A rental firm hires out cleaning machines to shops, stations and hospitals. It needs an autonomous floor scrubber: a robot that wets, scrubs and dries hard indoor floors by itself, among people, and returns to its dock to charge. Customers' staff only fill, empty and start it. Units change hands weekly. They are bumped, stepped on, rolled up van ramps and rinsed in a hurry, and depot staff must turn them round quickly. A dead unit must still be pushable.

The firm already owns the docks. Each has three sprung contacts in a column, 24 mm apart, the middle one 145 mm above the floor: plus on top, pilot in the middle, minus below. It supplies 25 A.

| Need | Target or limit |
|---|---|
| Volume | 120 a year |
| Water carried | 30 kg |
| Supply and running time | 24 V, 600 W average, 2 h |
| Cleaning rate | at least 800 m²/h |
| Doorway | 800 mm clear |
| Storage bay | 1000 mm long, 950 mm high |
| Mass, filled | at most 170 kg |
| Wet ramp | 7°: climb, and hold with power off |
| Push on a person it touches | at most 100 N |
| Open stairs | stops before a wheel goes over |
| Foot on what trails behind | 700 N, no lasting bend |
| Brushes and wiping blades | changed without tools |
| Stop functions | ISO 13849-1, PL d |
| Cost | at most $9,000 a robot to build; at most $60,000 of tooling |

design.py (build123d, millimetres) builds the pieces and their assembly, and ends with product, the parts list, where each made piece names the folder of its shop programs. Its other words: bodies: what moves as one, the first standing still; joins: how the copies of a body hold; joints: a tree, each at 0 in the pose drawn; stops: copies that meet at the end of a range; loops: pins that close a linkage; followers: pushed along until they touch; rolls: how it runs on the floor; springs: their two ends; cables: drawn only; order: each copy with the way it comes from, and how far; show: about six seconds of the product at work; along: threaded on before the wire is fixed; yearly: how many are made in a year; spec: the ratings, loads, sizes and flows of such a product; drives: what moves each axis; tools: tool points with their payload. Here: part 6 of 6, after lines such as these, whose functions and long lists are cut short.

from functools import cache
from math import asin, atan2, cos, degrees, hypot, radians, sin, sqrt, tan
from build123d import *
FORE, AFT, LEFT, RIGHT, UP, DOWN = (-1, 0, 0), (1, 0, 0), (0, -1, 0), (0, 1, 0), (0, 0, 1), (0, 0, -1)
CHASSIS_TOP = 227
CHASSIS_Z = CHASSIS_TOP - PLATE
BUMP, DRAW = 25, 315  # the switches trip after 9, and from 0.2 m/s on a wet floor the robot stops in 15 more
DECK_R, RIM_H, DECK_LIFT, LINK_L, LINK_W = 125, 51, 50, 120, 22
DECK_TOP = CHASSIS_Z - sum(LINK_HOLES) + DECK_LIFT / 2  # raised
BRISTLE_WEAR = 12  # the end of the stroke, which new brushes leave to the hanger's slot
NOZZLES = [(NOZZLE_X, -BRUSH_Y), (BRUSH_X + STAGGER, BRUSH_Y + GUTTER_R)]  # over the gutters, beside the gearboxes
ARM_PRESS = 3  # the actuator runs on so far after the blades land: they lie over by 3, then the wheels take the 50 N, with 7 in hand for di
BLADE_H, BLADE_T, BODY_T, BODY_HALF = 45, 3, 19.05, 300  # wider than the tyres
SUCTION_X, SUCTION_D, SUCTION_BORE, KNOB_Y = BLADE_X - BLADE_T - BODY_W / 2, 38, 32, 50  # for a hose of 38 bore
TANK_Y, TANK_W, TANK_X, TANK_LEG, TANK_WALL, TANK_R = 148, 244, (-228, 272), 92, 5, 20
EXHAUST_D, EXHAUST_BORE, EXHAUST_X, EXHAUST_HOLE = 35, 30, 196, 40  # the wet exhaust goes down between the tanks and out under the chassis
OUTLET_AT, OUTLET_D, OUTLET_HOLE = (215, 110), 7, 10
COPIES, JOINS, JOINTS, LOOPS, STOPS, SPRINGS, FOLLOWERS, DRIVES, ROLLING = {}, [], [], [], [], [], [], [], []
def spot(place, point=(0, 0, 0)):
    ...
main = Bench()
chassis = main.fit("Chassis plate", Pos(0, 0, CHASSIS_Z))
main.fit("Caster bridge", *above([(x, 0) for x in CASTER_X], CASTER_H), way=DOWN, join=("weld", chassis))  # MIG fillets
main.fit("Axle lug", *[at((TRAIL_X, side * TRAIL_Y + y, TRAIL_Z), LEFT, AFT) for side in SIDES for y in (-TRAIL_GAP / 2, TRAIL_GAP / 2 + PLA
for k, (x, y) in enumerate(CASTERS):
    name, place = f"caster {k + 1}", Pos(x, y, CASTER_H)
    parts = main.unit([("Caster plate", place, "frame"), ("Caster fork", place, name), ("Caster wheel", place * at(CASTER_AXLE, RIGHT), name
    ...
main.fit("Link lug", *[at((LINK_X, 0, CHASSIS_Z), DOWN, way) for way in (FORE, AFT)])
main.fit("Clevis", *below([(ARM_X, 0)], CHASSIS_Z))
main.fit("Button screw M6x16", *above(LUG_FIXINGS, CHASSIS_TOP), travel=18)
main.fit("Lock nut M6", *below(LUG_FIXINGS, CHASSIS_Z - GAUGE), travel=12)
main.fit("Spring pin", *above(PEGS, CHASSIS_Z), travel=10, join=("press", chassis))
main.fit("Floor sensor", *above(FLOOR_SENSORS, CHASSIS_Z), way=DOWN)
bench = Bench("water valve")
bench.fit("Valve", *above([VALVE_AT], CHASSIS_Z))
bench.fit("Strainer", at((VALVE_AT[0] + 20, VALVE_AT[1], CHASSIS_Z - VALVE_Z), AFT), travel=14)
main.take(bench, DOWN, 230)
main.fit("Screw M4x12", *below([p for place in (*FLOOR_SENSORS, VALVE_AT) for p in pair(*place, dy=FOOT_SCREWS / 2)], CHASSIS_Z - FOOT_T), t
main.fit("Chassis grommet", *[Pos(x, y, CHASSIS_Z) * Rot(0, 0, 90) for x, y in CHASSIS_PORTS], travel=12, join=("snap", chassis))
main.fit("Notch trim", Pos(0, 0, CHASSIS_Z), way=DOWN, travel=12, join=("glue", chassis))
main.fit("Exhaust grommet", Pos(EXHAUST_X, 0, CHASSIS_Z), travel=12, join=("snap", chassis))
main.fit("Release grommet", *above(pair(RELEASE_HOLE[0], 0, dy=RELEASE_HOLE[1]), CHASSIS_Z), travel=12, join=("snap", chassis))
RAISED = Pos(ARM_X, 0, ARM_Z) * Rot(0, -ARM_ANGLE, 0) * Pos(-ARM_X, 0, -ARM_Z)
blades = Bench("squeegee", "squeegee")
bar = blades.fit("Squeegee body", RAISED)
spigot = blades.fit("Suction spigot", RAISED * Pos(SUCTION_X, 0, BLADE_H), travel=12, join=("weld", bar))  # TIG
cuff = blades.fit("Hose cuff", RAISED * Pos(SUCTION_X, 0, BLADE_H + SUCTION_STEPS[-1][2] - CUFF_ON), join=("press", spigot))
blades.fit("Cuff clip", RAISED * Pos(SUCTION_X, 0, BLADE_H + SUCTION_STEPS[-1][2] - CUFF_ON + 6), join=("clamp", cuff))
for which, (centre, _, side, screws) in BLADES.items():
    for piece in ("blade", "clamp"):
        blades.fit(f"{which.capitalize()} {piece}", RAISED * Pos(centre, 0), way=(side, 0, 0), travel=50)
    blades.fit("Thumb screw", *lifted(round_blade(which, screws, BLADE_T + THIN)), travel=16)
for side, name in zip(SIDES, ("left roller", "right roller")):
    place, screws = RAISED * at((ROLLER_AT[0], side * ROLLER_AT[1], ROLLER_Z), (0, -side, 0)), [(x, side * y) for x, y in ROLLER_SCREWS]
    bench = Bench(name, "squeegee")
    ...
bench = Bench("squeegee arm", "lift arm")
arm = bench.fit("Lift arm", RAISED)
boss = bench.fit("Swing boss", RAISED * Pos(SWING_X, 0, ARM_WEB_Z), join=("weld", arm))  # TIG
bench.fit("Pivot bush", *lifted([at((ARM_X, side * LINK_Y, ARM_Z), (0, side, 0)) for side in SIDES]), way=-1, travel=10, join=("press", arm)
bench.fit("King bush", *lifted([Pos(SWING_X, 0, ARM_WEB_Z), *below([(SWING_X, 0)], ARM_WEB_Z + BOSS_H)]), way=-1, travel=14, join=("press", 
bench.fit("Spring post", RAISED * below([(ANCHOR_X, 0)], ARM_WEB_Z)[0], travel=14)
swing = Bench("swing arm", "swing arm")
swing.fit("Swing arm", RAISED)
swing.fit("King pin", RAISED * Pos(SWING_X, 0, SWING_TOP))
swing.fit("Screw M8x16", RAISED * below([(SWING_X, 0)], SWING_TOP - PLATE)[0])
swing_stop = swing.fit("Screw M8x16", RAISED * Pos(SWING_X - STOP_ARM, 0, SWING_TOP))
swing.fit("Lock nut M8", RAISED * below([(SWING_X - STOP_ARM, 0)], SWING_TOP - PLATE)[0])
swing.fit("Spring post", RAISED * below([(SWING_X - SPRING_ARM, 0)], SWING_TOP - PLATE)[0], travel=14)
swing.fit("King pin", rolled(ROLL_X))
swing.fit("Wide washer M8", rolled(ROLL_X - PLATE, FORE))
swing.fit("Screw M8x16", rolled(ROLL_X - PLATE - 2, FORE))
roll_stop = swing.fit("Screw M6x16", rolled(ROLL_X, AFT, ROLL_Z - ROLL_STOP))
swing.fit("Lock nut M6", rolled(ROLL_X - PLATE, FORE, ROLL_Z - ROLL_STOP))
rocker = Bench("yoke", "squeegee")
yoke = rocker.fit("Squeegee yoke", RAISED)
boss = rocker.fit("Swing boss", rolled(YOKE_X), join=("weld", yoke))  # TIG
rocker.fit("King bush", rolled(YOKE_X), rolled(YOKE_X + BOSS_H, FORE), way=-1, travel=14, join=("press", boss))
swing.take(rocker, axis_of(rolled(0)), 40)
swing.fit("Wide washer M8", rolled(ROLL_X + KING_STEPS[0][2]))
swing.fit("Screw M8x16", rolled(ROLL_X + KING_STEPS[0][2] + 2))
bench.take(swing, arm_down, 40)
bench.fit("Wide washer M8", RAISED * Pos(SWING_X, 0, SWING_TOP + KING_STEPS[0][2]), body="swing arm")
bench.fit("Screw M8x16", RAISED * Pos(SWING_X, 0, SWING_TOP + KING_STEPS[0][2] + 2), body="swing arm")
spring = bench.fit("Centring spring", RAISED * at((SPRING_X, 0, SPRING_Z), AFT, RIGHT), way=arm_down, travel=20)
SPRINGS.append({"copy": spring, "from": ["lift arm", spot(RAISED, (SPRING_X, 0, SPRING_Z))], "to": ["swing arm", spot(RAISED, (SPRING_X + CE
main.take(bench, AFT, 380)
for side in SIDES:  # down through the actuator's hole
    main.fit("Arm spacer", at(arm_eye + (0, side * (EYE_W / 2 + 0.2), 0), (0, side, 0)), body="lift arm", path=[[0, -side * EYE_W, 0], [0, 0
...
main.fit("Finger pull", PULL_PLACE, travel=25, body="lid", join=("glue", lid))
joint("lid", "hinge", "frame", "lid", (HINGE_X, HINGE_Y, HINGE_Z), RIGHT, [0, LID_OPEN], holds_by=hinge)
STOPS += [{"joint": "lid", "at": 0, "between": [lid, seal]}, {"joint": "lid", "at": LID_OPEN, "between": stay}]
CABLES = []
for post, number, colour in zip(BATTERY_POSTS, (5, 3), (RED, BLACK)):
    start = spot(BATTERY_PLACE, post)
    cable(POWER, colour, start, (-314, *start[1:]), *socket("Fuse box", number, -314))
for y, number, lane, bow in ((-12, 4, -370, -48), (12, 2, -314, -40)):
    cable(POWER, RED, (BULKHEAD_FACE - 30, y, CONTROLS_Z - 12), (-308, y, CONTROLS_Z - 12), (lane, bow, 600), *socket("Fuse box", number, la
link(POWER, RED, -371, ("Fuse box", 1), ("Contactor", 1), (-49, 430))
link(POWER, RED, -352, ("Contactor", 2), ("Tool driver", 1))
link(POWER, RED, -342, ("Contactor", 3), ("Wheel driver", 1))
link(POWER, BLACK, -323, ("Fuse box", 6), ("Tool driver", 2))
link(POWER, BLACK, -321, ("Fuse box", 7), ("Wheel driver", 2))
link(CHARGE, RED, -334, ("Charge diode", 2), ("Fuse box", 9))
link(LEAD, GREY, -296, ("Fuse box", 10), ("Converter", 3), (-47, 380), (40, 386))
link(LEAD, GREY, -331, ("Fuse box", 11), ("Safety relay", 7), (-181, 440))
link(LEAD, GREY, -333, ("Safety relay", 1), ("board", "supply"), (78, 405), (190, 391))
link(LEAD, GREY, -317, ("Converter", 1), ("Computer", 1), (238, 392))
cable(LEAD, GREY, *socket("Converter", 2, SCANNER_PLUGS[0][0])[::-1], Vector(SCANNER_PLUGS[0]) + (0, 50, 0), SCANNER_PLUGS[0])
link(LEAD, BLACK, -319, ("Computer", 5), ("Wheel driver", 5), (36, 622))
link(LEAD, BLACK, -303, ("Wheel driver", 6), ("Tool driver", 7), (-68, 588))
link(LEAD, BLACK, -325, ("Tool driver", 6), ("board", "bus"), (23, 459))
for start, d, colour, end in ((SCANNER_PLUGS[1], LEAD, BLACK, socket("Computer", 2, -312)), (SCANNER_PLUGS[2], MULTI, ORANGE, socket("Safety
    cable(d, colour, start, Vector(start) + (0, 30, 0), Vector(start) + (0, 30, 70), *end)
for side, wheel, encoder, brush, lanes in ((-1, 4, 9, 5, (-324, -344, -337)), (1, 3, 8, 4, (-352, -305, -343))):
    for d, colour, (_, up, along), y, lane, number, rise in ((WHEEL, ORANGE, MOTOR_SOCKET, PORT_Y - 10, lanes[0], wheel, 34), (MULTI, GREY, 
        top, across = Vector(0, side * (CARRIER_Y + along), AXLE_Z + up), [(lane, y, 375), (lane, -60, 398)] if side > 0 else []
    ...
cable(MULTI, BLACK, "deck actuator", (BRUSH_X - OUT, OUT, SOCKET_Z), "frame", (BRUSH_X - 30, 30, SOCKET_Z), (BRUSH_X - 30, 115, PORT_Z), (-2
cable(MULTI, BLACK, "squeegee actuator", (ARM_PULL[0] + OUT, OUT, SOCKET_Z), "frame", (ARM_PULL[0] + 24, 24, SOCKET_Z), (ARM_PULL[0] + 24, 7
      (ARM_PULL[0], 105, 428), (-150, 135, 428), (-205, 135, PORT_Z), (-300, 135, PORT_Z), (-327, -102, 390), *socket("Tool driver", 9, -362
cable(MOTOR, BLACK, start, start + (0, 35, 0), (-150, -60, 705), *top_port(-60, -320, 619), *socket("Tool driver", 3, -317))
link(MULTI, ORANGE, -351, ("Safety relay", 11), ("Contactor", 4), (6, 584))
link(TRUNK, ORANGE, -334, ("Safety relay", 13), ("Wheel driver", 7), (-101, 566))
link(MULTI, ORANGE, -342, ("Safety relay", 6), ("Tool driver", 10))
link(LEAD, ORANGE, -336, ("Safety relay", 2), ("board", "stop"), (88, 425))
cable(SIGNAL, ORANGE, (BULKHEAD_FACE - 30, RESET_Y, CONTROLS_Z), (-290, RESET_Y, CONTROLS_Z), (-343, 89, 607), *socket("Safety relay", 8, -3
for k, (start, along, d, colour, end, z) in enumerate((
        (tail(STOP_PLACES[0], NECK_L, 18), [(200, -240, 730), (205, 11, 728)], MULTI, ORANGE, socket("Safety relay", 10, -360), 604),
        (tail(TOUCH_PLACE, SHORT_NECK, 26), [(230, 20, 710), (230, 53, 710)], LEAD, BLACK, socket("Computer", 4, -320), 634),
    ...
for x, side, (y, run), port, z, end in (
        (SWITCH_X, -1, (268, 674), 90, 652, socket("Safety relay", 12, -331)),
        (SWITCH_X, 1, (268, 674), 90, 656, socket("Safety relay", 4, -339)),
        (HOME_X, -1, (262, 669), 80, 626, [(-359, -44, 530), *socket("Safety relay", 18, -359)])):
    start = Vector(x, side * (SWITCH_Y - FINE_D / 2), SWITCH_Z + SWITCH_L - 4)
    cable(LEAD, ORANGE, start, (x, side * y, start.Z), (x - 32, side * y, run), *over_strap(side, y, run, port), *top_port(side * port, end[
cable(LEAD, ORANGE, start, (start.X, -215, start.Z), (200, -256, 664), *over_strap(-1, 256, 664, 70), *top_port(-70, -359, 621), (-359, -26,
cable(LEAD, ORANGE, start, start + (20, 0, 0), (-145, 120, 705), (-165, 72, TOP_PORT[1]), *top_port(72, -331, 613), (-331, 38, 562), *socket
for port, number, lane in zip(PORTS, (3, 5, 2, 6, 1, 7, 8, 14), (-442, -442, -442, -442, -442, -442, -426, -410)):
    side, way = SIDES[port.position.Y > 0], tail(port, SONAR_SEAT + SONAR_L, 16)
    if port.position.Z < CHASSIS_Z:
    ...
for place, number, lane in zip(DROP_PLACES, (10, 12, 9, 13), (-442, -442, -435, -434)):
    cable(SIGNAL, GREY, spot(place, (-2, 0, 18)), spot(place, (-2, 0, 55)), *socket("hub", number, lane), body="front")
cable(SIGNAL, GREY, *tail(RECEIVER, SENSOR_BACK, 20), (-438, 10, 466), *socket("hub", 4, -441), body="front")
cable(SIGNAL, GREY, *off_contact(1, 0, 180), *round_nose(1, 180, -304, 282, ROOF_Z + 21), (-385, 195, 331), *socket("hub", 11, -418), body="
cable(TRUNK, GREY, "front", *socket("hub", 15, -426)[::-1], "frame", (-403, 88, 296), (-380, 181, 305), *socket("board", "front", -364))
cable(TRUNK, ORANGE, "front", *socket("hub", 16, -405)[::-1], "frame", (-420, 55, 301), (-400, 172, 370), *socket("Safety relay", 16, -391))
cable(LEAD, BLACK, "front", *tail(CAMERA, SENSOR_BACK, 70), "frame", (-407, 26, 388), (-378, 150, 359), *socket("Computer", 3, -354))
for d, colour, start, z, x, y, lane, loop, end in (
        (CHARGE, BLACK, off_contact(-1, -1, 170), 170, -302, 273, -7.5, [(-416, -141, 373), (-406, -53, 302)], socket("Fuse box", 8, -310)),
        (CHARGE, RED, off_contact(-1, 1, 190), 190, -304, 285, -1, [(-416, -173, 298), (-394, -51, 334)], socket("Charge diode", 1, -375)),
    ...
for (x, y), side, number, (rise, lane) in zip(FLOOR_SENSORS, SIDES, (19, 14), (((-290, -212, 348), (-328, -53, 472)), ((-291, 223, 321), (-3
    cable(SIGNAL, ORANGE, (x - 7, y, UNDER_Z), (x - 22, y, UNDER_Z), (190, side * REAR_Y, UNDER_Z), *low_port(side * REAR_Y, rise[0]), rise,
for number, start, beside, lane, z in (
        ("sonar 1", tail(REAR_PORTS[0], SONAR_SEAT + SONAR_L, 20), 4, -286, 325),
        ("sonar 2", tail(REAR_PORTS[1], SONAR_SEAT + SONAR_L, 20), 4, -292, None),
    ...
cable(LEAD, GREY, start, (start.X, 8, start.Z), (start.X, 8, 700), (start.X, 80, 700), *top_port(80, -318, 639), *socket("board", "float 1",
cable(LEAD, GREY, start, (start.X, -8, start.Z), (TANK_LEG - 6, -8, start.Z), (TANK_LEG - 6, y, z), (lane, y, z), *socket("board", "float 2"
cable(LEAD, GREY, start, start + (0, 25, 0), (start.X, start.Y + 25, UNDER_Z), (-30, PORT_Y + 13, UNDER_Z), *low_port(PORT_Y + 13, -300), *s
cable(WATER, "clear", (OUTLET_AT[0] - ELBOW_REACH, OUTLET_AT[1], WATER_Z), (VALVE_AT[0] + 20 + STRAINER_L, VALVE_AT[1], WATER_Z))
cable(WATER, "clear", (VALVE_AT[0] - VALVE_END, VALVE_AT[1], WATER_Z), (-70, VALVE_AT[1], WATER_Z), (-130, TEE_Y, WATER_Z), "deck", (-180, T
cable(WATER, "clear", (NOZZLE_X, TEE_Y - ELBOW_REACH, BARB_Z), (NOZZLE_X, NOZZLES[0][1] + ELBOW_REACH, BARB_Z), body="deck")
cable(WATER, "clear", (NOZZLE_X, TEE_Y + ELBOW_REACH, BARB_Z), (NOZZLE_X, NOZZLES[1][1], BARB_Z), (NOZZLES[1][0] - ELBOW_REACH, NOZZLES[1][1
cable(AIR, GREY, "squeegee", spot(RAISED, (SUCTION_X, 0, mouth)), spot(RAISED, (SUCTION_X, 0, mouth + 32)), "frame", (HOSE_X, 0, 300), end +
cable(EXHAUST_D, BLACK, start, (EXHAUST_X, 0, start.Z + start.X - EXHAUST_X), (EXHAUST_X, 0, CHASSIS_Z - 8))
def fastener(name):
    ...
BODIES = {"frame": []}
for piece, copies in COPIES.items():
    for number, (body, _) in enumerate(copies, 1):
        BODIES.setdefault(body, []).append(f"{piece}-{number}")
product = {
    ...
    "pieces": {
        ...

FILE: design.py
        "Screw M8x16": fastener("ISO4762 M8x16"),
        "Screw M8x20": fastener("ISO4762 M8x20"),
        "Screw M8x40": fastener("ISO4762 M8x40"),
        "Button screw M5x6": fastener("ISO7380 M5x6"),
        "Button screw M5x8": fastener("ISO7380 M5x8"),
        "Button screw M5x10": fastener("ISO7380 M5x10"),
        "Button screw M5x12": fastener("ISO7380 M5x12"),
        "Button screw M6x8": fastener("ISO7380 M6x8"),
        "Button screw M6x16": fastener("ISO7380 M6x16"),
    },
    "bodies": BODIES,
    "joins": JOINS,
    "joints": JOINTS,
    "loops": LOOPS,

    "stops": STOPS,
    "springs": SPRINGS,
    "followers": FOLLOWERS,
    "drives": DRIVES,
    "rolls": {"along": FORE, "wheels": ROLLING},
    "tools": [{"on": "Clean tank-1", "at": [60, TANK_Y, 480], "payload_kg": 30}],  # the water
    # Rails. 24 V battery, 100 A: main fuse 100 A, isolator, back to the fuse box, contactor, then the two drivers (16 mm2); their minus returns to the fuse box's bar.
    #   The peaks sum to 2 x 18 + 2 x 19 + 14 + 2 x 3 = 94 A. The contactor closes once its resistor has charged the drivers.
    #   24 V logic, behind the isolator and a 10 A fuse: converter, safety relay and, looped on from it, the controller board (1 mm2). Charging, 25 A: contacts, a diode that
    #   leaves them dead off the dock, and a 40 A fuse to the battery (6 mm2).
    #   12 V, 8 A, from the converter: computer and scanner. 5 V, 1 A, made on the board: sonars and docking receiver. Camera and touch panel: the computer's USB.
    # Wheel driver: each wheel motor has a cable for phases and brake (3 x 1.5 + 2 x 0.5 mm2; 18 A peak) and a screened one for its encoder.
    # Tool driver: both brush motors (19 A peak) and the vacuum motor (14 A) on 2 x 1.5 mm2, both actuators (3 A) with their potentiometers on five cores.
    # Safety relay, which feeds its switches and sensors with 24 V. In, on two channels each: both stop buttons, the safety edge, both bumper switches, the switches of front, lid and brake release,
    #   the scanner's two fields, four drop sensors (by the hub's second trunk) and two floor sensors. On one: reset, the contactor's mirror contact, and the board's stop line, which pulses while no one is behind.
    #   Out, six: the contactor's coil; the tool driver's safe torque off; and to the wheel driver safe torque off, which closes the brakes, safe speed, leave to go forward and leave to reverse.
    #   The wheel driver watches speed and direction on the safety encoders, and stops on a breach. Work is at 0.6 m/s; the scanner's outer field, ramps and reversing set 0.2 m/s, which the bumper's stroke takes on the level. Down ramps the computer asks for 0.05 m/s, which no safe function guards yet.
    #   Bumper, edge, inner field or a drop sensor take the leave to go forward; a floor sensor or the stop line takes the leave to reverse. An open lid stops all, until it is shut and the panel starts a run.
    #   A stop button, the front drawn out, a raised release lever (it opens the brakes for pushing) or a welded contactor stop all, until they are put right and the reset button is pressed.
    # Controller board. In, on pins that bear 5 V: eight sonars and the docking receiver by the hub's first trunk, four rear sonars. Also pilot contact and two float switches. Out: valve, beacon, stop line.
    #   Its leads end in JST plugs, one kind for each pin-out: supply VH 2-pole; floats PH 2-pole; CAN PH 3-pole; the 24 V outputs XH 2-pole; rear sonars XH 3-pole; trunk XH 12-pole.
    # CAN: computer, wheel driver, tool driver, board. The scanner has Ethernet to the computer.
    "cables": CABLES,
    "order": main.steps,
    "show": [
        {"move": {"lid": 70, "left latch": 90, "right latch": 90}, "seconds": 0.7},
        {"move": {"front": -DRAW}, "seconds": 0.6},
        {"move": {"front": 0}, "seconds": 0.6},
        {"move": {"lid": 0, "left latch": 0, "right latch": 0}, "seconds": 0.7},
        {"light": True, "move": {"deck lift": DECK_LIFT, "deck float.slide": BRISTLE_WEAR, "squeegee relief": 0, "squeegee lift": ARM_STROKE, "squeegee float.slide": ARM_PRESS}, "seconds": 1},
        {"move": {"roll": 500, "left brush": 720, "right brush": -720, "squeegee swing": 15}, "seconds": 1.3, "steady": True},
        {"move": {"roll": 1000, "left brush": 1440, "right brush": -1440, "squeegee swing": 0}, "seconds": 1.3, "steady": True},
        {"move": {"deck lift": 0, "deck float.slide": 0, "squeegee relief": 0, "squeegee lift": 0, "squeegee float.slide": 0}, "seconds": 0.8},
    ],
    "spec": {
        "size": [864, 696, 849],
        "grams": 113000,
        "volts": 24,
        "watts": 600,
        "run_hours": 2,
        "flows": [
            *[{"of": "water", "bar": 0.04, "in": [*OUTLET_AT, CHASSIS_TOP + 20], "out": [*point, DECK_TOP - 6], "bore": 4} for point in NOZZLES],
            {"of": "air", "bar": 0.1, "in": spot(RAISED, (SUCTION_X, 0, BLADE_H - BODY_T + 2)), "out": [EXHAUST_X, 0, CHASSIS_Z], "bore": 25},
        ],
    },
}
